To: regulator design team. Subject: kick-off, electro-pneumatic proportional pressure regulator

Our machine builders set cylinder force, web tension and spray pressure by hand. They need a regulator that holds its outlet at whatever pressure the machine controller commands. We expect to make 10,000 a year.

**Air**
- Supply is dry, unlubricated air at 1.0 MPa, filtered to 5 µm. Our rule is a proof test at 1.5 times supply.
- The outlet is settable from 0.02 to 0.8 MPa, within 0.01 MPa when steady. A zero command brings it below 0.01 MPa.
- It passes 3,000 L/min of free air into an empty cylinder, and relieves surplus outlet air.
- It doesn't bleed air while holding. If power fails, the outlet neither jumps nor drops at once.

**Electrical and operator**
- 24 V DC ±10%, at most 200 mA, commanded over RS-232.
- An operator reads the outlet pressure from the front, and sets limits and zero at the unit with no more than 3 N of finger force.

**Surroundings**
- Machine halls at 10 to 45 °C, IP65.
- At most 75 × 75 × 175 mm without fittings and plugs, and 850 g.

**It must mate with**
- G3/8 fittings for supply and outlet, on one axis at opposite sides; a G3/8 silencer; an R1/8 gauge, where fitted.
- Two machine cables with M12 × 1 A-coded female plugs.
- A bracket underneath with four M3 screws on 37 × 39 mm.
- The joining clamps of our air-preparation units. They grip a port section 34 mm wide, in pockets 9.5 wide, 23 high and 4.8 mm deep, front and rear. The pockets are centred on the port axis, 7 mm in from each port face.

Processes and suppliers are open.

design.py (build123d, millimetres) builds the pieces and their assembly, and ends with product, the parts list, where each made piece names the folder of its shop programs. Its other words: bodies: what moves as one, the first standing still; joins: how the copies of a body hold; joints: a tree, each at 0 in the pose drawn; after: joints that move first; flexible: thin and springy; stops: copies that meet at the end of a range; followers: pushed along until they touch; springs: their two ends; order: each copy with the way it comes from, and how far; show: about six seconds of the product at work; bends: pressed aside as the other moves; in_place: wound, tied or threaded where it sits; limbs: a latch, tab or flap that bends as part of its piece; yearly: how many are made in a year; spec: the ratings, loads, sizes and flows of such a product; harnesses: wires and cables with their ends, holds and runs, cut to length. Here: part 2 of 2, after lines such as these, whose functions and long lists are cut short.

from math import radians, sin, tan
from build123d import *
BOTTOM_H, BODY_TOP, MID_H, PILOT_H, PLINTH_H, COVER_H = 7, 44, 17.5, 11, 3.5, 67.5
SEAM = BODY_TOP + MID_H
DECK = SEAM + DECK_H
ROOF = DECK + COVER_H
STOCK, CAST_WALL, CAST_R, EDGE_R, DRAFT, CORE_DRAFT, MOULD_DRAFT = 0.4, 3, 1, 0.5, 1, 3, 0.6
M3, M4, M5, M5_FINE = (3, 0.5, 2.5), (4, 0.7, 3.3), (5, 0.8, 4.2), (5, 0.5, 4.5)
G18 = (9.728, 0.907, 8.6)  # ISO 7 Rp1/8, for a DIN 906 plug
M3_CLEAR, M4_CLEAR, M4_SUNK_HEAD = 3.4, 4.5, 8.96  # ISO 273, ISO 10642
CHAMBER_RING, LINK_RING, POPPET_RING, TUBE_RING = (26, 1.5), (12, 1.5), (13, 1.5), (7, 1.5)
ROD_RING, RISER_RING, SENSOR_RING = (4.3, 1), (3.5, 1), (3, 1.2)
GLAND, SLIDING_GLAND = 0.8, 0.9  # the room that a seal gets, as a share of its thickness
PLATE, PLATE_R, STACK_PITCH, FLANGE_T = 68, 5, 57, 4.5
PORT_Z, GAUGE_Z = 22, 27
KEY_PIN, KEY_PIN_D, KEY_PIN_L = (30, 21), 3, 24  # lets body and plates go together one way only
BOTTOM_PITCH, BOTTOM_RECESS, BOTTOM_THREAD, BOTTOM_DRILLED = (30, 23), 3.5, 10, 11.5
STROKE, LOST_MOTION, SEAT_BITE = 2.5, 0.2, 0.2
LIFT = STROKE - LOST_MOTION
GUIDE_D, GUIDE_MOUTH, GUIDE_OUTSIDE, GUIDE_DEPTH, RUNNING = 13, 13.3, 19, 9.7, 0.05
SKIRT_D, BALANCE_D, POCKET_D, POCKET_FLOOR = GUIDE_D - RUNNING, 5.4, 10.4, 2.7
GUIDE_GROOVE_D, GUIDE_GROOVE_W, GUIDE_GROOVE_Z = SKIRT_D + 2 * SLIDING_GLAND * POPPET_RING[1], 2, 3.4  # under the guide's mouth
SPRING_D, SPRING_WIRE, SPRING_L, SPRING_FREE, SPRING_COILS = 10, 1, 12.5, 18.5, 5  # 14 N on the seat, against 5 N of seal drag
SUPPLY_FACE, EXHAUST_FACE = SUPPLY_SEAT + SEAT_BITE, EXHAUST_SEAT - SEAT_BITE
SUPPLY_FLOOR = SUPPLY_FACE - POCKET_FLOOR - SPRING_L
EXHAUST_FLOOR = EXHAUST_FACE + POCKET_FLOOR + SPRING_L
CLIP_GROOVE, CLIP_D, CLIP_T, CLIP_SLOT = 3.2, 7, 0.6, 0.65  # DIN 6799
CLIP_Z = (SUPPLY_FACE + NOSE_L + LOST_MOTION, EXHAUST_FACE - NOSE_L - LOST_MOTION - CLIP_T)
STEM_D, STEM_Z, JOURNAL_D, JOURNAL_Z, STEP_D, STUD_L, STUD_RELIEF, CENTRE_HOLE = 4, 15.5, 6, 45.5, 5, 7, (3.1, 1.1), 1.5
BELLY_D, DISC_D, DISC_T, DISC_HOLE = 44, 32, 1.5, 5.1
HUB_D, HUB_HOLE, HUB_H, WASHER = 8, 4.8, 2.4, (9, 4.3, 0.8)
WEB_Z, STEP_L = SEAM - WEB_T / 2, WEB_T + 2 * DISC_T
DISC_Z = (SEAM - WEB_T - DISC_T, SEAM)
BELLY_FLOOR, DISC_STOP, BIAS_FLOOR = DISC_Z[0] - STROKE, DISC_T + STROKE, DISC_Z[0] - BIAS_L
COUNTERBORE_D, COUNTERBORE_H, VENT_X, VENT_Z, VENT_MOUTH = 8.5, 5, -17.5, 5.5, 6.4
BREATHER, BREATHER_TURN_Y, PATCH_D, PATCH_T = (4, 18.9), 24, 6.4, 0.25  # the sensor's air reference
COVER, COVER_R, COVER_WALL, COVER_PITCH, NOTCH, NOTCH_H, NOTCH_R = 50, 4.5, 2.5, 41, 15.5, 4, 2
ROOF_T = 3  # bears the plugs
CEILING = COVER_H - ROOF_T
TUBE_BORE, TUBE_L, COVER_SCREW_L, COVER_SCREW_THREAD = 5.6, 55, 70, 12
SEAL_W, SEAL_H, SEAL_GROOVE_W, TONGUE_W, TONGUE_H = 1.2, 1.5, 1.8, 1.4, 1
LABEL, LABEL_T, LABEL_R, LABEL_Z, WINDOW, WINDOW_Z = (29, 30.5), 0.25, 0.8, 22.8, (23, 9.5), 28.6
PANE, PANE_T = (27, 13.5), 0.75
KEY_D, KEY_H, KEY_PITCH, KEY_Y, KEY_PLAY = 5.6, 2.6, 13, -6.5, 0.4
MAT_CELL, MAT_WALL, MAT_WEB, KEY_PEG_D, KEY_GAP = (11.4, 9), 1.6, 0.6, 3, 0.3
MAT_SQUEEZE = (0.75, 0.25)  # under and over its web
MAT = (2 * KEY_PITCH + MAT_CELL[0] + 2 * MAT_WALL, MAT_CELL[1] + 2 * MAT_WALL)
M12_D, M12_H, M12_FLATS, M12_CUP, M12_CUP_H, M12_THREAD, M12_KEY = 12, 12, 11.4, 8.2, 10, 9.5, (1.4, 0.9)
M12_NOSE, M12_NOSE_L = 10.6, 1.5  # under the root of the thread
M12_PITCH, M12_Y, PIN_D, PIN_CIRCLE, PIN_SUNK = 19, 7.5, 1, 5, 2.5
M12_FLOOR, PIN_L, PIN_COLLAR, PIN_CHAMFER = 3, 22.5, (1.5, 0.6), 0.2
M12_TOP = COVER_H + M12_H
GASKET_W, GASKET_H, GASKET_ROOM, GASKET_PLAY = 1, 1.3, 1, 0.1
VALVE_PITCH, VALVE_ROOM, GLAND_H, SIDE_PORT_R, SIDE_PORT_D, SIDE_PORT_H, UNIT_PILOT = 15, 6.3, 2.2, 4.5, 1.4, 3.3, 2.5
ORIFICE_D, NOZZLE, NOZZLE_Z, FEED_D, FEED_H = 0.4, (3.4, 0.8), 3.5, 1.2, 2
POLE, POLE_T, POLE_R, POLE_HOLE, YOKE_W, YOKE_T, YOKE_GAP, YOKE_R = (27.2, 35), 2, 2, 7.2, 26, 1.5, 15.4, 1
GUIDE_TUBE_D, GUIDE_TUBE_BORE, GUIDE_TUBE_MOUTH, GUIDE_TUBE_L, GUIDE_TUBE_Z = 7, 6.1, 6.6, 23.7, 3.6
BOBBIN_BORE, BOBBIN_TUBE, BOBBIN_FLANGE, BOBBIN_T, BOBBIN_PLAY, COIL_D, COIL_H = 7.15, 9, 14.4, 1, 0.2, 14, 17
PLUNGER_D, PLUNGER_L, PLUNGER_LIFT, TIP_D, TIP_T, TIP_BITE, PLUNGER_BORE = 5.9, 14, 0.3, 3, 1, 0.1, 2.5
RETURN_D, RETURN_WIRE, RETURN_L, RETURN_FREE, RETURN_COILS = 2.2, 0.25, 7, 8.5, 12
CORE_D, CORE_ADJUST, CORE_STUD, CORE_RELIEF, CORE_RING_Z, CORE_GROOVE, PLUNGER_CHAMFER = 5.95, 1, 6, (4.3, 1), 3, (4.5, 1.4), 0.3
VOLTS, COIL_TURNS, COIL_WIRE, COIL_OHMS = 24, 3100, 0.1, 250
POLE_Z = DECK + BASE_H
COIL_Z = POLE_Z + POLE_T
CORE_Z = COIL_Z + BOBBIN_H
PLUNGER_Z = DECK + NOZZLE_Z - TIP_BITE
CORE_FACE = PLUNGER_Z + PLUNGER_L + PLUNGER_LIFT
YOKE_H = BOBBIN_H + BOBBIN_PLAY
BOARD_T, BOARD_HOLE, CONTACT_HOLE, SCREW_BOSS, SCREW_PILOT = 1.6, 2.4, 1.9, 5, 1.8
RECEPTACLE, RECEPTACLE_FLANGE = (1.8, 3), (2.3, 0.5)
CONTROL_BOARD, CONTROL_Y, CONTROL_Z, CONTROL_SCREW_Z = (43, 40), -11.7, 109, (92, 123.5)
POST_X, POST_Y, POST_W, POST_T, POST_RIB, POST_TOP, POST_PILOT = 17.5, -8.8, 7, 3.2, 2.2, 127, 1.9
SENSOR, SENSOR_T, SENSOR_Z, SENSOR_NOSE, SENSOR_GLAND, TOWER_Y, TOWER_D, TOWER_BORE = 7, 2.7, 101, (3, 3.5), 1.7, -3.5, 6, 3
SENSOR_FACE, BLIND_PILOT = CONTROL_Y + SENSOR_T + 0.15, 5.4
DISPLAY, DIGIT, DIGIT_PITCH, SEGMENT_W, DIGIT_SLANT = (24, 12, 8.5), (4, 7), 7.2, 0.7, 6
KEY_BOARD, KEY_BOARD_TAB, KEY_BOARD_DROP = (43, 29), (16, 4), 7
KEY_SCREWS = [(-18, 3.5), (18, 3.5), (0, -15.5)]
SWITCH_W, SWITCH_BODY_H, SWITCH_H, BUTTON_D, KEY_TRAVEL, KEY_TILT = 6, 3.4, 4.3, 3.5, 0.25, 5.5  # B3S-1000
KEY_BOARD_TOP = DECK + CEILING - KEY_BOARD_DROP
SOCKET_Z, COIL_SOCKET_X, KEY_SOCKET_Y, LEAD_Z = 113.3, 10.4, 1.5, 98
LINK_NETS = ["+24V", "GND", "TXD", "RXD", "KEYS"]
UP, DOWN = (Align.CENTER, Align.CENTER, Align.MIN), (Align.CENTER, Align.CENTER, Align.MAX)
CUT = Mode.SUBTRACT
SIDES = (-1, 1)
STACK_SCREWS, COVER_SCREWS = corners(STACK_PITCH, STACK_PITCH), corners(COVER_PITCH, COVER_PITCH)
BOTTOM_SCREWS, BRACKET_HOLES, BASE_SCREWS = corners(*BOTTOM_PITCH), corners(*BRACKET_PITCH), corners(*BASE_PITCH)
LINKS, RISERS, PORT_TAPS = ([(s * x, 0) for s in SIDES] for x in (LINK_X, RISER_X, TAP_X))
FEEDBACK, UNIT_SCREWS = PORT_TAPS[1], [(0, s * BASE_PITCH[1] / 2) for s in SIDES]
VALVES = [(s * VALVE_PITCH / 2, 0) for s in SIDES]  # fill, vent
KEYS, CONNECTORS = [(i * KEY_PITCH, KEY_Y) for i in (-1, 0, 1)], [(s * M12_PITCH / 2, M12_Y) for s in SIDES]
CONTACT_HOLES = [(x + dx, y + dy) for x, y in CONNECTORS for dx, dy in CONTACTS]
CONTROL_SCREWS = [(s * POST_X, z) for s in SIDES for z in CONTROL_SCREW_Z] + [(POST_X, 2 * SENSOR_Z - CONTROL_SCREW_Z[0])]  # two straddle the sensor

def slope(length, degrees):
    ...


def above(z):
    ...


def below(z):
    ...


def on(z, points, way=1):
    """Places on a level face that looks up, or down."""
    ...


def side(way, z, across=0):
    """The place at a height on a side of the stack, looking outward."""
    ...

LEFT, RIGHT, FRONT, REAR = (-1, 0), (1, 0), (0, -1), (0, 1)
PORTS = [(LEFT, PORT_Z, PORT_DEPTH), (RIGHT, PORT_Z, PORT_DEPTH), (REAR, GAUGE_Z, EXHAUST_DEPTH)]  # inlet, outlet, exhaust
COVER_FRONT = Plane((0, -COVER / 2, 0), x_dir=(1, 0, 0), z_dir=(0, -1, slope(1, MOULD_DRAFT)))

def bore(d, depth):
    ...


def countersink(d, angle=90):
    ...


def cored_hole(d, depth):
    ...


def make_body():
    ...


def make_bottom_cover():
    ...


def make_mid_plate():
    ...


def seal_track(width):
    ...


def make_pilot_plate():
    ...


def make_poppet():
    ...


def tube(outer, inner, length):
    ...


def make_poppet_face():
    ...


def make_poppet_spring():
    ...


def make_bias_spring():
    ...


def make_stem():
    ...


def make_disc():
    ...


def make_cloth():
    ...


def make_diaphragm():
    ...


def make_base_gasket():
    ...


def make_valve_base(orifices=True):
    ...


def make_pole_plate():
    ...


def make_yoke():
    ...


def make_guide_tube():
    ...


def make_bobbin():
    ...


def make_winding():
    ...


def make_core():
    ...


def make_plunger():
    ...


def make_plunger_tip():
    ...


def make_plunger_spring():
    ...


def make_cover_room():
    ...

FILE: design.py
def make_cover():
    with BuildPart() as cover:
        with BuildSketch():
            RectangleRounded(COVER, COVER, COVER_R)
        extrude(amount=COVER_H, taper=MOULD_DRAFT)
        add(make_cover_room(), mode=CUT)
        with BuildSketch(below(CEILING)):  # walls behind the corner notches
            size = COVER / 2 - NOTCH + 0.8
            with GridLocations(2 * (NOTCH - COVER_WALL) + size, 2 * (NOTCH - COVER_WALL) + size, 2, 2):
                RectangleRounded(size, size, NOTCH_R + COVER_WALL)
        extrude(amount=NOTCH_H, taper=DRAFT)
        with BuildSketch(below(CEILING)):  # ribs that locate the key mat
            with Locations((0, -KEY_Y)), GridLocations(MAT[0] + 3, 0, 2, 1):
                Rectangle(2.9, 1.4)
        extrude(amount=NOTCH_H, taper=DRAFT)
        with BuildSketch(below(COVER_H)):
            with GridLocations(2 * NOTCH + COVER / 2, 2 * NOTCH + COVER / 2, 2, 2):
                RectangleRounded(COVER / 2, COVER / 2, NOTCH_R)
        extrude(amount=NOTCH_H, taper=DRAFT, mode=CUT)
        fillet(cover.edges().group_by(Axis.Z)[-1], 0.4)
        with on(0, COVER_SCREWS):
            Cone(TUBE_BORE / 2, TUBE_BORE / 2 - slope(TUBE_L, MOULD_DRAFT), TUBE_L, align=UP, mode=CUT)
        with on(TUBE_L, COVER_SCREWS):
            Cone(M3_CLEAR / 2, M3_CLEAR / 2 + slope(COVER_H - TUBE_L, MOULD_DRAFT), COVER_H - TUBE_L, align=UP, mode=CUT)
        with on(COVER_H, KEYS):
            bore(KEY_D + KEY_PLAY, ROOF_T)
        with BuildSketch(above(COVER_H)):  # connector barrels
            with Locations(*CONNECTORS):
                Circle(M12_D / 2)
                Rectangle(M12_FLATS, 2 * M12_D, mode=Mode.INTERSECT)
        extrude(amount=M12_H - M12_NOSE_L)
        with on(M12_TOP, CONNECTORS):
            Cone(M12_NOSE / 2, M12_NOSE / 2 - 0.15, M12_NOSE_L, align=DOWN)
            Cone(M12_CUP / 2, M12_CUP / 2 + slope(M12_CUP_H, MOULD_DRAFT), M12_CUP_H, align=DOWN, mode=CUT)
            with Locations((0, M12_CUP / 2, -1)):  # the A key
                Box(M12_KEY[0], 2 * M12_KEY[1], M12_CUP_H - 1, align=DOWN)
        with on(CEILING, CONNECTORS, -1):
            cored_hole(M12_CUP, M12_TOP - M12_CUP_H - M12_FLOOR - CEILING)
        with on(COVER_H + PIN_Z, CONTACT_HOLES):
            add(make_pin(), mode=CUT)
        with BuildSketch():  # tongue that locates the cover and presses its seal
            add(seal_track(TONGUE_W))
        extrude(amount=-TONGUE_H)
        with on(CEILING - KEY_BOARD_DROP, KEY_SCREWS, -1):
            Cone(SCREW_BOSS / 2, SCREW_BOSS / 2 - 0.1, KEY_BOARD_DROP, align=DOWN)
            bore(SCREW_PILOT, KEY_BOARD_DROP - 1)
        for size, z, depth in ((LABEL, LABEL_Z, LABEL_T), (PANE, WINDOW_Z, LABEL_T + PANE_T), (WINDOW, WINDOW_Z, COVER_WALL + 1)):
            with BuildSketch(COVER_FRONT):
                with Locations((0, z)):
                    RectangleRounded(size[0] + 0.3, size[1] + 0.3, LABEL_R)
            extrude(amount=-depth, mode=CUT)
    return cover.part


def make_cover_seal():
    with BuildPart() as seal:
        with BuildSketch():
            add(seal_track(SEAL_W))
        extrude(amount=SEAL_H)
    return seal.part


def make_pane():
    with BuildPart() as pane:
        with BuildSketch():
            RectangleRounded(*PANE, LABEL_R)
        extrude(amount=PANE_T)
    return pane.part


def make_label():
    with BuildPart() as label:
        with BuildSketch():
            RectangleRounded(*LABEL, LABEL_R)
            with Locations((0, WINDOW_Z - LABEL_Z)):
                RectangleRounded(*WINDOW, LABEL_R, mode=CUT)
        extrude(amount=LABEL_T)
    return label.part


def make_key_mat():
    top, (under, over) = KEY_BOARD_DROP, MAT_SQUEEZE  # the frame is squeezed between the key board and the roof
    with BuildPart() as mat:
        with BuildSketch(above(-under)):
            RectangleRounded(*MAT, 2)
        extrude(amount=under + top + over)
        for plane, depth in ((above(-under), under + top - 2 * MAT_WEB), (below(top + over), over + MAT_WEB)):
            with BuildSketch(plane):
                with GridLocations(KEY_PITCH, 0, 3, 1):
                    RectangleRounded(*MAT_CELL, 1)
            extrude(amount=depth, mode=CUT)
        with Locations((0, 0, top - MAT_WEB)), GridLocations(KEY_PITCH, 0, 3, 1):
            Cylinder(KEY_D / 2, MAT_WEB + ROOF_T + KEY_H, align=UP)
            Cylinder(KEY_PEG_D / 2, top - MAT_WEB - SWITCH_H - KEY_GAP, align=DOWN)
        fillet(mat.edges().group_by(Axis.Z)[-1], 1.6)
    return mat.part


COLLAR_Z = M12_H - M12_CUP_H - M12_FLOOR / 2  # over the roof's top
PIN_Z = M12_H - PIN_SUNK - PIN_L


def make_pin():
    with BuildPart() as pin:
        Cylinder(PIN_D / 2, PIN_L, align=UP)
        chamfer(pin.edges().filter_by(GeomType.CIRCLE), PIN_CHAMFER)
        with Locations((0, 0, COLLAR_Z - PIN_Z)):
            Cylinder(PIN_COLLAR[0] / 2, PIN_COLLAR[1])
    return pin.part


# ---- Electronics ----

CONTROL_HOLES = [(x, z - CONTROL_Z) for x, z in CONTROL_SCREWS]
KEY_BOARD_OUTLINE = [(s * x, y) for s in SIDES for x, y in [
    (KEY_BOARD_TAB[0] / 2, -KEY_BOARD[1] / 2 - KEY_BOARD_TAB[1]), (KEY_BOARD_TAB[0] / 2 + KEY_BOARD_TAB[1], -KEY_BOARD[1] / 2),
    (KEY_BOARD[0] / 2, -KEY_BOARD[1] / 2), (KEY_BOARD[0] / 2, KEY_BOARD[1] / 2)][::-s]]


def make_control_board():
    with BuildPart() as board:
        Box(*CONTROL_BOARD, BOARD_T, align=UP)
        with on(BOARD_T, CONTROL_HOLES):
            bore(BOARD_HOLE, BOARD_T)
    return board.part


def make_key_board():
    with BuildPart() as board:
        with BuildSketch():
            Polygon(*KEY_BOARD_OUTLINE, align=None)
        extrude(amount=BOARD_T, dir=(0, 0, 1))
        with on(BOARD_T, KEY_SCREWS):
            bore(BOARD_HOLE, BOARD_T)
        with on(BOARD_T, CONTACT_HOLES):
            bore(CONTACT_HOLE, BOARD_T)
    return board.part


def make_digits():
    w, h = DIGIT
    bars = {"a": (0, h / 2, 0), "b": (w / 2, h / 4, 90), "c": (w / 2, -h / 4, 90), "d": (0, -h / 2, 0),
            "e": (-w / 2, -h / 4, 90), "f": (-w / 2, h / 4, 90), "g": (0, 0, 0)}
    with BuildPart() as digits:
        with Locations((0, 0, DISPLAY[2] - 1)):
            Box(DISPLAY[0] - 2, DISPLAY[1] - 2, 0.5, align=DOWN)
        with BuildSketch(above(DISPLAY[2] - 1)):
            for i, lit in enumerate(("bcfg", "abcdef", "abcdef")):
                for x, y, turn in map(bars.get, lit):
                    with Locations(((i - 1) * DIGIT_PITCH + x + slope(y, DIGIT_SLANT), y)):
                        SlotOverall(h / 2 - 0.4 if turn else w - 0.7, SEGMENT_W, rotation=turn and turn - DIGIT_SLANT)
            with Locations((-DIGIT_PITCH / 2 - 0.5, -h / 2)):
                Circle(0.5)
        extrude(amount=1)
    return digits.part


def make_display():
    with BuildPart() as display:
        Box(*DISPLAY, align=UP)
        add(make_digits(), mode=CUT)
    return display.part


def make_sensor():
    with BuildPart() as sensor:
        Box(SENSOR, SENSOR, SENSOR_T, align=UP)
        with Locations((0, 0, SENSOR_T + SENSOR_NOSE[1])):
            Cylinder(SENSOR_NOSE[0] / 2, SENSOR_NOSE[1], align=DOWN)
            chamfer(sensor.edges().group_by(Axis.Z)[-1], 0.3)
            bore(1, SENSOR_NOSE[1])
    return sensor.part


def make_receptacle():
    with BuildPart() as receptacle:
        Cylinder(RECEPTACLE[0] / 2, RECEPTACLE[1], align=DOWN)
        with Locations((0, 0, RECEPTACLE_FLANGE[1])):
            Cylinder(RECEPTACLE_FLANGE[0] / 2, RECEPTACLE_FLANGE[1], align=DOWN)
            countersink(RECEPTACLE[0])
            bore(PIN_D, RECEPTACLE[1] + RECEPTACLE_FLANGE[1])
    return receptacle.part


def make_switch():
    with BuildPart() as switch:
        Box(SWITCH_W, SWITCH_W, SWITCH_BODY_H, align=UP)
        with Locations((0, 0, SWITCH_BODY_H)):
            bore(BUTTON_D + 0.2, 0.8 + KEY_TRAVEL)
    return switch.part


def make_button():
    with BuildPart() as button:
        with Locations((0, 0, SWITCH_H)):
            Cylinder(BUTTON_D / 2, SWITCH_H - SWITCH_BODY_H + 0.8, align=DOWN)
    return button.part


# ---- Standard parts ----

PAN_HEADS = {2.2: (4.2, 1.8), 2.9: (5.5, 2.4), 3: (5.6, 2.4), 4: (8, 3.1)}
PAN_DOME, RECESS = 0.55, (0.55, 0.15, 0.55)  # as shares of the head


def make_pan_screw(d, length, pointed=False):
    head, height = PAN_HEADS[d]
    with BuildPart() as screw:
        Cylinder(head / 2, height, align=UP)
        fillet(screw.edges().group_by(Axis.Z)[-1], PAN_DOME * height)
        with BuildSketch(below(height)):  # cross recess
            for turn in (0, 90):
                Rectangle(RECESS[0] * head, RECESS[1] * head, rotation=turn)
        extrude(amount=RECESS[2] * height, mode=CUT)
        Cylinder(d / 2, length, align=DOWN)
        chamfer(screw.edges().group_by(Axis.Z)[0], (0.4 if pointed else 0.12) * d)
    return screw.part


def make_flange_screw():
    with BuildPart() as screw:
        Cylinder(M4[0] / 2, 12, align=DOWN)
        chamfer(screw.edges().group_by(Axis.Z)[0], 0.4)
        Cone(M4[0] / 2, M4_SUNK_HEAD / 2, (M4_SUNK_HEAD - M4[0]) / 2, align=DOWN)
        with BuildSketch():
            RegularPolygon(1.25, 6, major_radius=False)
        extrude(amount=-1.5, mode=CUT)
    return screw.part


def make_cover_screw():
    return make_pan_screw(M3[0], COVER_SCREW_L)  # head to ISO 7045, longer than stock


def make_nut():
    with BuildPart() as nut:
        with BuildSketch():
            RegularPolygon(3.5, 6, major_radius=False)
        extrude(amount=3.2)
        with Locations((0, 0, 5)):  # collar with the nylon ring that locks it
            Cone(3.3, 2.8, 1.8, align=DOWN)
            bore(M4[0], 5)
    return nut.part


def make_core_nut():
    with BuildPart() as nut:
        with BuildSketch():
            RegularPolygon(4, 6, major_radius=False)
            Circle(M5_FINE[0] / 2, mode=CUT)
        extrude(amount=2.5)
    return nut.part


def make_key_pin():
    with BuildPart() as pin:
        Cylinder(KEY_PIN_D / 2, KEY_PIN_L)
        chamfer(pin.edges().filter_by(GeomType.CIRCLE), 0.3)
        Cylinder(KEY_PIN_D / 2 - 0.6, KEY_PIN_L, mode=CUT)
        Box(0.36, KEY_PIN_D, KEY_PIN_L, align=(Align.CENTER, Align.MAX, Align.CENTER), mode=CUT)
    return pin.part


def make_clip():
    with BuildPart() as clip:
        with BuildSketch():
            Circle(CLIP_D / 2)
            Circle(CLIP_GROOVE / 2, mode=CUT)
            Rectangle(CLIP_D, 2.7, align=(Align.MIN, Align.CENTER), mode=CUT)
        extrude(amount=CLIP_T)
    return clip.part


def make_o_ring(ring):
    with BuildPart() as part:
        Torus((ring[0] + ring[1]) / 2, ring[1] / 2)
    return part.part


def make_breather_patch():
    with BuildPart() as patch:
        Cylinder(PATCH_D / 2, PATCH_T, align=UP)
    return patch.part


def make_gauge_plug():
    with BuildPart() as plug:
        Cylinder(G18[0] / 2, 8, align=DOWN)
        chamfer(plug.edges().filter_by(GeomType.CIRCLE), 0.5)
        with BuildSketch():
            RegularPolygon(2.5, 6, major_radius=False, rotation=10)
        extrude(amount=-4, mode=CUT)
    return plug.part


if __name__ == "__main__":
    flip = Rot(180, 0, 0)
    supply_at, exhaust_at = Pos(0, 0, SUPPLY_FACE) * flip, Pos(0, 0, EXHAUST_FACE)
    control_at = Plane((0, CONTROL_Y, CONTROL_Z), x_dir=(1, 0, 0), z_dir=(0, -1, 0)).location
    display_at = control_at * Pos(0, DECK + WINDOW_Z - CONTROL_Z, BOARD_T)
    sensor_at = control_at * Pos(POST_X, SENSOR_Z - CONTROL_Z) * flip
    front_at = Pos(0, 0, DECK) * COVER_FRONT.location
    poppet, poppet_face, poppet_spring, disc, clip = make_poppet(), make_poppet_face(), make_poppet_spring(), make_disc(), make_clip()
    bobbin, winding, core, plunger, tip, plunger_spring = make_bobbin(), make_winding(), make_core(), make_plunger(), make_plunger_tip(), make_plunger_spring()
    guide_tube, core_nut, pin, receptacle, switch, button = make_guide_tube(), make_core_nut(), make_pin(), make_receptacle(), make_switch(), make_button()
    chamber_ring, link_ring, poppet_ring, tube_ring, rod_ring, riser_ring = map(make_o_ring, (CHAMBER_RING, LINK_RING, POPPET_RING, TUBE_RING, ROD_RING, RISER_RING))
    stack_screw, bottom_screw, cover_screw, base_screw = make_pan_screw(4, 14), make_pan_screw(4, 12), make_cover_screw(), make_pan_screw(3, 16)
    flange_screw, unit_screw, board_screw = make_flange_screw(), make_pan_screw(2.9, 9.5, pointed=True), make_pan_screw(2.2, 6.5, pointed=True)
    sunk = lambda ring: GLAND * ring[1] / 2

    assembly = Compound(children=[
        Pos(0, 0, 0) * make_body(),  # Body-1
        Pos(0, 0, 0) * make_bottom_cover(),  # Bottom cover-1
        Pos(0, 0, BODY_TOP) * make_mid_plate(),  # Intermediate plate-1
        Pos(0, 0, SEAM) * make_pilot_plate(),  # Pilot plate-1
        side(FRONT, GAUGE_Z).location * make_gauge_plug(),  # Gauge plug-1
        *[Pos(x, y, BOTTOM_RECESS) * flip * bottom_screw for x, y in BOTTOM_SCREWS],  # Bottom screw
        *[Pos(x, y, SEAM + PILOT_H - COUNTERBORE_H) * stack_screw for x, y in STACK_SCREWS],  # Stack screw
        *[Pos(x, y, BODY_TOP - FLANGE_T) * flip * flange_screw for x, y in STACK_SCREWS],  # Flange screw
        Pos(*KEY_PIN, BODY_TOP + MID_H / 2) * make_key_pin(),  # Locating pin-1
        *[Pos(0, 0, z) * chamber_ring for z in (BOTTOM_H + sunk(CHAMBER_RING), BODY_TOP - sunk(CHAMBER_RING))],  # Chamber O-ring
        *[Pos(x, y, BODY_TOP - sunk(LINK_RING)) * link_ring for x, y in LINKS],  # Link O-ring
        *[Pos(x, y, SEAM - sunk(RISER_RING)) * riser_ring for x, y in RISERS],  # Airway O-ring
        *[at * poppet for at in (supply_at, exhaust_at)],  # Poppet
        *[at * poppet_face for at in (supply_at, exhaust_at)],  # Poppet face
        *[at * Pos(0, 0, POCKET_FLOOR + SPRING_L - GUIDE_DEPTH + GUIDE_GROOVE_Z) * poppet_ring for at in (supply_at, exhaust_at)],  # Poppet O-ring
        *[at * Pos(0, 0, POCKET_FLOOR) * poppet_spring for at in (supply_at, exhaust_at)],  # Poppet spring
        Pos(0, 0, STEM_Z) * make_stem(),  # Stem-1
        Pos(0, 0, BIAS_FLOOR) * make_bias_spring(),  # Bias spring-1
        *[Pos(0, 0, z) * clip for z in CLIP_Z],  # Stem clip
        *[Pos(0, 0, z) * disc for z in DISC_Z],  # Diaphragm disc
        Pos(0, 0, WEB_Z) * make_diaphragm(),  # Diaphragm-1
        Pos(0, 0, WEB_Z) * make_cloth(),  # Diaphragm cloth-1
        Pos(0, 0, SEAM + DISC_T) * tube(*WASHER),  # Stem washer-1
        Pos(0, 0, SEAM + DISC_T + WASHER[2]) * make_nut(),  # Stem nut-1
        Pos(*BREATHER, DECK) * make_breather_patch(),  # Breather patch-1
        Pos(0, 0, DECK - (GASKET_H - GASKET_ROOM) / 2) * make_base_gasket(),  # Base gasket-1
        Pos(0, 0, DECK) * make_valve_base(),  # Pilot valve base-1
        Pos(0, 0, POLE_Z) * make_pole_plate(),  # Pole plate-1
        Pos(0, 0, COIL_Z) * make_yoke(),  # Yoke-1
        *[Pos(x, y, COIL_Z + YOKE_T) * base_screw for x, y in BASE_SCREWS],  # Yoke screw
        *[Pos(x, y, COIL_Z + YOKE_T) * unit_screw for x, y in UNIT_SCREWS],  # Valve unit screw
        *[Pos(x, y, DECK + GUIDE_TUBE_Z) * guide_tube for x, y in VALVES],  # Guide tube
        *[Pos(x, y, POLE_Z - GLAND_H + TUBE_RING[1] / 2) * tube_ring for x, y in VALVES],  # Tube O-ring
        *[Pos(x, y, COIL_Z) * Rot(0, 0, turn) * bobbin for (x, y), turn in zip(VALVES, (0, 180))],  # Bobbin
        *[Pos(x, y, COIL_Z + BOBBIN_T) * winding for x, y in VALVES],  # Solenoid coil
        *[Pos(x, y, CORE_FACE) * core for x, y in VALVES],  # Fixed core
        *[Pos(x, y, COIL_Z + YOKE_H + YOKE_T) * core_nut for x, y in VALVES],  # Core nut
        *[Pos(x, y, CORE_Z - CORE_RING_Z) * rod_ring for x, y in VALVES],  # Rod O-ring
        *[Pos(x, y, PLUNGER_Z) * plunger for x, y in VALVES],  # Plunger
        *[Pos(x, y, PLUNGER_Z) * tip for x, y in VALVES],  # Plunger tip
        *[Pos(x, y, CORE_FACE - RETURN_L) * plunger_spring for x, y in VALVES],  # Plunger spring
        control_at * make_control_board(),  # Control board-1
        display_at * make_display(),  # Display-1
        display_at * make_digits(),  # LED digits-1
        sensor_at * make_sensor(),  # Pressure sensor-1
        sensor_at * Pos(0, 0, SENSOR_FACE - CONTROL_Y + SENSOR_GLAND - SENSOR_RING[1] / 2) * make_o_ring(SENSOR_RING),  # Sensor O-ring-1
        *[control_at * Pos(x, y, BOARD_T) * board_screw for x, y in CONTROL_HOLES],  # Board screw
        Pos(0, 0, DECK - TONGUE_H - (1 + GLAND) * SEAL_H / 2) * make_cover_seal(),  # Cover seal-1
        Pos(0, 0, DECK) * make_cover(),  # Cover-1
        *[Pos(x, y, ROOF - NOTCH_H) * Rot(0, 0, 20) * cover_screw for x, y in COVER_SCREWS],  # Cover screw
        front_at * Pos(0, WINDOW_Z, -LABEL_T - PANE_T) * make_pane(),  # Window-1
        front_at * Pos(0, LABEL_Z, -LABEL_T) * make_label(),  # Label-1
        Pos(0, KEY_Y, KEY_BOARD_TOP) * make_key_mat(),  # Key mat-1
        *[Pos(x, y, ROOF + PIN_Z) * pin for x, y in CONTACT_HOLES],  # Contact pin
        Pos(0, 0, KEY_BOARD_TOP - BOARD_T) * make_key_board(),  # Key board-1
        *[Pos(x, y, KEY_BOARD_TOP) * receptacle for x, y in CONTACT_HOLES],  # Pin socket
        *[Pos(x, y, KEY_BOARD_TOP) * switch for x, y in KEYS],  # Key switch
        *[Pos(x, y, KEY_BOARD_TOP) * button for x, y in KEYS],  # Switch button
        *[Pos(x, y, KEY_BOARD_TOP - BOARD_T) * flip * board_screw for x, y in KEY_SCREWS],  # Board screw
    ])


def made(folder, material, finish, **more):
    return {"folder": folder, "material": material, "finish": finish, **more}


def o_ring(ring):
    return {"bought": f"ORING {ring[0]}x{ring[1]}", "material": "rubber NBR"}


def copies(name, *numbers):
    return [f"{name}-{n}" for n in numbers]


def put(names, way, travel):
    return {"put": names, "from": way, "travel": travel}


def slide(name, at, axis, travel, **more):
    return {"name": name, "type": "slide", "on": "frame", "moves": name, "at": at, "axis": axis, "range": travel, **more}


TOP, UNDER, AHEAD, ASIDE = [0, 0, 1], [0, 0, -1], [0, -1, 0], [-1, 0, 0]
WHITE_PAINT, WHITE_PLASTIC, FOUR, EIGHT = "#e2e3e6 paint", "#e6e6e6 plastic", range(1, 5), range(1, 9)
LED_DISPLAY, TACT = "LED display, 3 digits, 7.6 mm, red, common cathode, 5 V 0.1 W", "sealed key switch B3S-1000, 6 x 6, 4.3 high, SMD, 1.6 N, 12 V 50 mA"

product = {
    "name": "Electro-pneumatic proportional pressure regulator",
    "yearly": 10000,
    "pieces": {
        "Body": made("body", "aluminium A380", WHITE_PAINT),
        "Bottom cover": made("bottom_cover", "aluminium A380", WHITE_PAINT),
        "Intermediate plate": made("mid_plate", "aluminium A380", WHITE_PAINT),
        "Pilot plate": made("pilot_plate", "aluminium A380", WHITE_PAINT),
        "Poppet": made("poppet", "brass C360", "brass"),
        "Poppet face": made("poppet_face", "rubber NBR", "black rubber"),
        "Poppet spring": made("poppet_spring", "stainless steel 304", "stainless steel"),
        "Bias spring": made("bias_spring", "stainless steel 304", "stainless steel"),
        "Stem": made("stem", "stainless steel 303", "stainless steel"),
        "Diaphragm disc": made("disc", "steel DC01", "zinc steel"),
        "Diaphragm": made("diaphragm", "rubber NBR", "black rubber"),
        "Diaphragm cloth": made("cloth", "fabric", "white fabric"),  # woven polyester
        "Base gasket": made("base_gasket", "rubber NBR", "black rubber"),
        "Pilot valve base": made("valve_base", "PPS-GF40", "black plastic"),
        "Pole plate": made("pole_plate", "steel DC01", "zinc steel"),
        "Yoke": made("yoke", "steel DC01", "zinc steel"),
        "Guide tube": made("guide_tube", "brass C260", "brass"),
        "Bobbin": made("bobbin", "PBT-GF30", "black plastic"),
        "Solenoid coil": made("winding", "copper winding", "copper"),
        "Fixed core": made("core", "stainless steel 430", "stainless steel"),
        "Plunger": made("plunger", "stainless steel 430", "stainless steel"),
        "Plunger tip": made("plunger_tip", "rubber NBR", "black rubber"),
        "Plunger spring": made("plunger_spring", "stainless steel 304", "stainless steel"),
        "Control board": made("control_board", "FR4", "green"),
        "Key board": made("key_board", "FR4", "green"),
        "Cover": made("cover", "PC-ABS V0", WHITE_PLASTIC),
        "Cover screw": made("cover_screw", "cold-heading steel C10C", "nickel",
                            threads=[{"male": True, "d": M3[0], "pitch": M3[1], "from": [0, 0, -COVER_SCREW_L], "to": [0, 0, COVER_SCREW_THREAD - COVER_SCREW_L]}]),
        "Cover seal": made("cover_seal", "rubber NBR", "black rubber"),
        "Window": made("pane", "PC", "clear"),
        "Label": made("label", "PET", "#cfd2d4 plastic"),
        "Key mat": made("key_mat", "silicone", "#6c6e76 plastic"),
        "Contact pin": made("pin", "brass C260", "gold"),
        "Display": {"bought": LED_DISPLAY, "material": "ABS", "finish": "#2c3a5c plastic", "grams": 2.5},
        "LED digits": {"bought": LED_DISPLAY, "material": "PC", "finish": "#ff1414 plastic", "grams": 0.2},
        "Pressure sensor": {"bought": "pressure sensor 0 to 1 MPa gauge, SOP-6, 5 V, amplified", "material": "PPS-GF40", "finish": "black plastic", "grams": 0.4},
        "Key switch": {"bought": TACT, "material": "pa6", "finish": "black plastic", "grams": 0.25},
        "Switch button": {"bought": TACT, "material": "pom", "finish": "grey plastic", "grams": 0.034},
        "Pin socket": {"bought": "spring-contact pin receptacle for a 1 mm pin, solder mount, open bottom, gold plated, 8 A", "material": "brass C360", "finish": "gold", "grams": 0.05},
        "Gauge plug": {"bought": "taper screw plug DIN906 R1/8, steel, hexagon socket 5", "material": "mild steel S235", "finish": "nickel", "grams": 3.6,
                       "threads": [{"male": True, "d": G18[0], "pitch": G18[1], "taper": "1:16", "from": [0, 0, 0], "to": [0, 0, -8]}]},
        "Stack screw": {"bought": "ISO7045 M4x14"},
        "Flange screw": {"bought": "ISO10642 M4x12"},
        "Locating pin": {"bought": "slotted spring pin ISO 8752 3 x 24, heavy duty, 6.32 kN", "material": "spring steel", "finish": "oiled spring steel", "grams": 0.8, "flexible": True},
        "Bottom screw": {"bought": "ISO7045 M4x12"},
        "Yoke screw": {"bought": "ISO7045 M3x16"},
        "Valve unit screw": {"bought": "TAPPING 2.9x9.5"},
        "Core nut": {"bought": "ISO4035 M5x0.5"},
        "Board screw": {"bought": "TAPPING 2.2x6.5"},
        "Stem nut": {"bought": "ISO10511 M4"},
        "Stem washer": {"bought": "ISO7089 M4"},
        "Stem clip": {"bought": "DIN6799 3.2"},
        "Chamber O-ring": o_ring(CHAMBER_RING),
        "Link O-ring": o_ring(LINK_RING),
        "Poppet O-ring": o_ring(POPPET_RING),
        "Tube O-ring": o_ring(TUBE_RING),
        "Rod O-ring": o_ring(ROD_RING),
        "Airway O-ring": o_ring(RISER_RING),
        "Sensor O-ring": o_ring(SENSOR_RING),
        "Breather patch": {"bought": "self-adhesive vent membrane, ePTFE on a polyester backing, 6.4 across, IP67", "material": "PET", "finish": "white plastic", "grams": 0.01},
    },
    "bodies": {
        "frame": ["Body-1"],
        "stem": ["Stem-1", "Stem washer-1", "Stem nut-1", *copies("Stem clip", 1, 2), *copies("Diaphragm disc", 1, 2)],
        **{name: [f"Poppet-{n}", f"Poppet face-{n}"] for n, name in ((1, "supply"), (2, "exhaust"))},
        **{name: [f"Plunger-{n}", f"Plunger tip-{n}"] for n, name in ((1, "fill"), (2, "vent"))},
        **{f"button {n}": [f"Switch button-{n}"] for n in (1, 2, 3)},
    },
    "joins": [
        *[[f"{soft}-{n}", f"{hard}-{n}", "overmould"] for soft, hard in (("Poppet face", "Poppet"), ("Plunger tip", "Plunger")) for n in (1, 2)],
        *[[f"Solenoid coil-{n}", f"Bobbin-{n}", "glue"] for n in (1, 2)],  # wound tight and varnished
        ["Diaphragm-1", "Diaphragm cloth-1", "overmould"], *[["Cover-1", f"Contact pin-{n}", "overmould"] for n in EIGHT],
        *[[f"Key switch-{n}", "Key board-1", "solder"] for n in (1, 2, 3)],
        *[[f"Pin socket-{n}", "Key board-1", "solder"] for n in EIGHT],  # the board plugs onto the cover's pins
        ["Display-1", "Control board-1", "solder"], ["Pressure sensor-1", "Control board-1", "solder"],
        ["Locating pin-1", "Intermediate plate-1", "press"],
        ["Window-1", "Cover-1", "glue"], ["Label-1", "Cover-1", "glue"], ["Breather patch-1", "Pilot plate-1", "glue"],
    ],
    "joints": [
        slide("stem", [0, 0, (EXHAUST_FLOOR + BELLY_FLOOR) / 2], TOP, [-STROKE, STROKE], holds_by="load"),
        slide("supply", [0, 0, SUPPLY_FACE], UNDER, [0, LIFT]),
        slide("exhaust", [0, 0, EXHAUST_FACE], TOP, [0, LIFT]),
        *[slide(name, [x, y, COIL_Z], TOP, [0, PLUNGER_LIFT]) for name, (x, y) in zip(("fill", "vent"), VALVES)],
        *[slide(f"button {n}", [x, y, KEY_BOARD_TOP + SWITCH_H], UNDER, [0, KEY_TRAVEL]) for n, (x, y) in enumerate(KEYS, 1)],
    ],
    "stops": [
        {"joint": "stem", "at": -STROKE, "between": ["Diaphragm disc-1", "Intermediate plate-1"]},
        {"joint": "stem", "at": STROKE, "between": ["Diaphragm disc-2", "Pilot plate-1"]},
        *[{"joint": name, "at": PLUNGER_LIFT, "between": [f"Plunger-{n}", f"Fixed core-{n}"]} for n, name in ((1, "fill"), (2, "vent"))],
    ],
    "limbs": [{"name": f"key {n}", "of": "Key mat-1", "box": [[x - 4, -3.5, SWITCH_H - 0.1], [x + 4, 3.5, KEY_BOARD_DROP + ROOF_T + KEY_H + 0.1]],
               "at": [x - MAT_CELL[0] / 2, y, DECK + CEILING - 1.5 * MAT_WEB], "axis": [0, 1, 0], "range": [0, KEY_TILT]} for n, (x, y) in enumerate(KEYS, 1)],
    "followers": [{"joint": name, "between": [f"Poppet-{n}", f"Stem clip-{n}"], "toward": -1} for n, name in ((1, "supply"), (2, "exhaust"))],
    # The diaphragm's hub is clamped between the discs and moves with the stem, while its convolution rolls
    "bends": [[soft, name] for soft in ("Diaphragm-1", "Diaphragm cloth-1") for name in ("Stem-1", "Stem washer-1", "Stem nut-1", *copies("Diaphragm disc", 1, 2))],
    "springs": [
        {"copy": "Poppet spring-1", "from": ["frame", [0, 0, SUPPLY_FLOOR]], "to": ["supply", [0, 0, SUPPLY_FLOOR + SPRING_L]]},
        {"copy": "Poppet spring-2", "from": ["frame", [0, 0, EXHAUST_FLOOR]], "to": ["exhaust", [0, 0, EXHAUST_FLOOR - SPRING_L]]},
        {"copy": "Bias spring-1", "from": ["frame", [0, 0, BIAS_FLOOR]], "to": ["stem", [0, 0, DISC_Z[0]]]},
        *[{"copy": f"Plunger spring-{n}", "from": ["frame", [x, y, CORE_FACE]], "to": [name, [x, y, CORE_FACE - RETURN_L]]}
          for n, name, (x, y) in zip((1, 2), ("fill", "vent"), VALVES)],
    ],
    "harnesses": [
        # The link is plugged into the key board first, and into the control board as the cover is lowered
        {"name": "Key board link", "after": "Board screw-5",
         "ends": {"control": {"board": "Control board-1", "ref": "J1"}, "keys": {"board": "Key board-1", "ref": "J3"}},
         "runs": [["control", 140, [1, 6, 113], [8, 12, 107], [9, 16, 95], [0, 17, 91], [-9, 16, 95], [-11, 17, 108], [-6, 15, 116], [-2, 6, 117], "keys"]],
         "wires": [[net, f"control.{n}", f"keys.{n}", f"AWG28 {colour}", amps] for n, (net, colour, amps) in enumerate(
             zip(LINK_NETS, ("red", "black", "white", "green", "yellow"), (0.18, 0.18, 0.01, 0.01, 0.01)), 1)]},
        # Each lead is soldered to the magnet wire and taped onto the coil, which is not drawn
        *[{"name": f"{valve.title()} valve leads", "after": "Board screw-5",
           "ends": {"board": {"board": "Control board-1", "ref": f"J{n + 1}", "keyed": "the leads reach only their own socket"},
                    "coil": {"on": f"Solenoid coil-{n}", "by": "lead", "at": [s * (VALVE_PITCH / 2 + 0.8 * COIL_D / 2), 0.6 * COIL_D / 2, LEAD_Z], "out": [s * 0.8, 0.6, 0], "row": [0, 0, 1], "pitch": 1.2}},
           "runs": [["coil", 34, [s * 18, 8, LEAD_Z + 6], [s * 14, 6, SOCKET_Z - 1], "board"]],
           "wires": [[f"{valve}_COIL", "coil.1", "board.1", "AWG28 blue", 0.1], ["+24V", "coil.2", "board.2", "AWG28 red", 0.1]]}
          for n, s, valve in ((1, -1, "FILL"), (2, 1, "VENT"))],
    ],
    # Poppet faces, plunger tips, diaphragm and cover are moulded on, not put on, and "opened" O-rings are sprung into their grooves
    "order": [
        {"put": ["Body-1"]},
        *[{"group": f"poppet {n}", "steps": [{"put": [f"Poppet-{n}"]}, put([f"Poppet face-{n}"], way, 5)]} for n, way in ((1, TOP), (2, UNDER))],
        {"group": "supply valve", "steps": [
            {"put": ["Bottom cover-1"]}, {"put": ["Poppet O-ring-1"], "in_place": "opened"}, put(["Poppet spring-1"], TOP, 20), put(["@poppet 1"], TOP, 20)]},
        put(["Chamber O-ring-1"], UNDER, 20), put(["@supply valve"], UNDER, 25), put(copies("Bottom screw", *FOUR), UNDER, 20),
        put(["Chamber O-ring-2", *copies("Link O-ring", 1, 2)], TOP, 10),
        {"group": "membrane", "steps": [{"put": ["Diaphragm cloth-1"]}, put(["Diaphragm-1"], TOP, 10)]},
        {"group": "diaphragm", "steps": [
            {"put": ["Stem-1"]}, *[put([name], TOP, 15) for name in ("Diaphragm disc-1", "@membrane", "Diaphragm disc-2", "Stem washer-1", "Stem nut-1")]]},
        {"group": "relief", "steps": [
            {"put": ["Intermediate plate-1"]}, put(["Locating pin-1"], TOP, 25), {"put": ["Poppet O-ring-2"], "in_place": "opened"},
            put(["Bias spring-1"], TOP, 20), put(["@diaphragm"], TOP, 55), put(["Poppet spring-2"], UNDER, 40), put(["@poppet 2"], UNDER, 40),
            put(copies("Stem clip", 1, 2), ASIDE, 15)]},
        put(["@relief"], TOP, 40), put(copies("Flange screw", *FOUR), UNDER, 55), put(copies("Airway O-ring", 1, 2), TOP, 10),
        put(["Pilot plate-1"], TOP, 15), put(copies("Stack screw", *FOUR), TOP, 40), put(["Gauge plug-1"], AHEAD, 15),
        put(["Base gasket-1", "Cover seal-1", "Breather patch-1"], TOP, 10),
        *[step for n in (1, 2) for step in (
            {"group": f"coil {n}", "steps": [{"put": [f"Bobbin-{n}"]}, {"put": [f"Solenoid coil-{n}"], "in_place": "wound"}]},
            {"group": f"plunger {n}", "steps": [{"put": [f"Plunger-{n}"]}, put([f"Plunger tip-{n}"], UNDER, 5)]})],
        {"group": "tubes", "steps": [{"put": ["Pole plate-1"]}, put(copies("Guide tube", 1, 2), TOP, 10), put(copies("Tube O-ring", 1, 2), UNDER, 10)]},
        {"group": "yoke", "steps": [
            {"put": ["Yoke-1"]}, put(copies("Fixed core", 1, 2), UNDER, 30), *[{"put": [f"Rod O-ring-{n}"], "in_place": "opened"} for n in (1, 2)]]},
        {"group": "pilot valves", "steps": [  # built, set and tested aside
            {"put": ["Pilot valve base-1"]}, put(["@tubes"], TOP, 55),
            *[put([name], TOP, 55) for n in (1, 2) for name in (f"@coil {n}", f"@plunger {n}", f"Plunger spring-{n}")],
            put(["@yoke"], TOP, 55), put(copies("Valve unit screw", 1, 2), TOP, 65), put(copies("Core nut", 1, 2), TOP, 30)]},
        put(["@pilot valves"], TOP, 10), put(copies("Yoke screw", *FOUR), TOP, 65),
        {"group": "control", "steps": [
            {"put": ["Control board-1"]}, put(["Display-1", "LED digits-1"], AHEAD, 10), *[put([name], [0, 1, 0], 10) for name in ("Pressure sensor-1", "Sensor O-ring-1")]]},
        put(["@control"], AHEAD, 35), put(copies("Board screw", *FOUR, 5), AHEAD, 30),
        {"group": "keys", "steps": [
            {"put": ["Key board-1"]}, put(copies("Pin socket", *EIGHT), TOP, 10), *[put([f"Key switch-{n}", f"Switch button-{n}"], TOP, 10) for n in (1, 2, 3)]]},
        {"group": "cover", "steps": [
            {"put": copies("Contact pin", *EIGHT)}, put(["Cover-1"], TOP, 85),
            put(["Key mat-1"], UNDER, 75), put(["@keys"], UNDER, 70), put(copies("Board screw", 6, 7, 8), UNDER, 70),
            put(["Window-1"], AHEAD, 5), put(["Label-1"], AHEAD, 5)]},
        put(["@cover"], TOP, 60), put(copies("Cover screw", *FOUR), TOP, 90),
    ],
    "spec": {
        "size": [PLATE, PLATE, ROOF + M12_H], "grams": 740, "volts": VOLTS, "watts": 4.3, "ip": 65,
        "mates": [*[["Body-1", "G3/8 port", list(side(way, z).origin), [*way, 0]] for way, z, _ in PORTS],
                  *[["Cover-1", "M12 male", [x, y, ROOF + M12_H], TOP] for x, y in CONNECTORS]],
        "flows": [
            {"of": "air", "bar": 10, "in": [2 - PLATE / 2, 0, PORT_Z], "out": [PLATE / 2 - 2, 0, PORT_Z], "open": {"stem": -STROKE}, "shut": {"stem": 0}},
            {"of": "air", "bar": 9, "in": [PLATE / 2 - 2, 0, PORT_Z], "out": [0, PLATE / 2 - 2, GAUGE_Z], "open": {"stem": STROKE}, "shut": {"stem": 0}},
            # Through the pilot chamber: in use it is filled and vented in turn, never with both valves open
            {"of": "air", "bar": 10, "in": [2 - PLATE / 2, 0, PORT_Z], "out": [VENT_X, 2 - PLATE / 2, SEAM + VENT_Z], "bore": ORIFICE_D,
             "open": {"fill": PLUNGER_LIFT, "vent": PLUNGER_LIFT}, "shut": {"fill": 0, "vent": PLUNGER_LIFT}},
        ],
        "loads": [{"in": "Body-1", "bar": 15}],
        "work": [{"drive": "stem", "by": "fluid", "out": "supply", "travel": LIFT}],
    },
    "show": [
        {"light": True, "seconds": 0.5},
        {"move": {"key 2": KEY_TILT, "button 2": KEY_TRAVEL}, "seconds": 0.3}, {"move": {"key 2": 0, "button 2": 0}, "seconds": 0.3},
        {"move": {"fill": PLUNGER_LIFT}, "seconds": 0.3}, {"move": {"stem": -STROKE}, "seconds": 1.2}, {"move": {"fill": 0, "stem": 0}, "seconds": 1},
        {"move": {"vent": PLUNGER_LIFT}, "seconds": 0.3}, {"move": {"stem": STROKE}, "seconds": 1.2}, {"move": {"vent": 0, "stem": 0}, "seconds": 1},
    ],
}
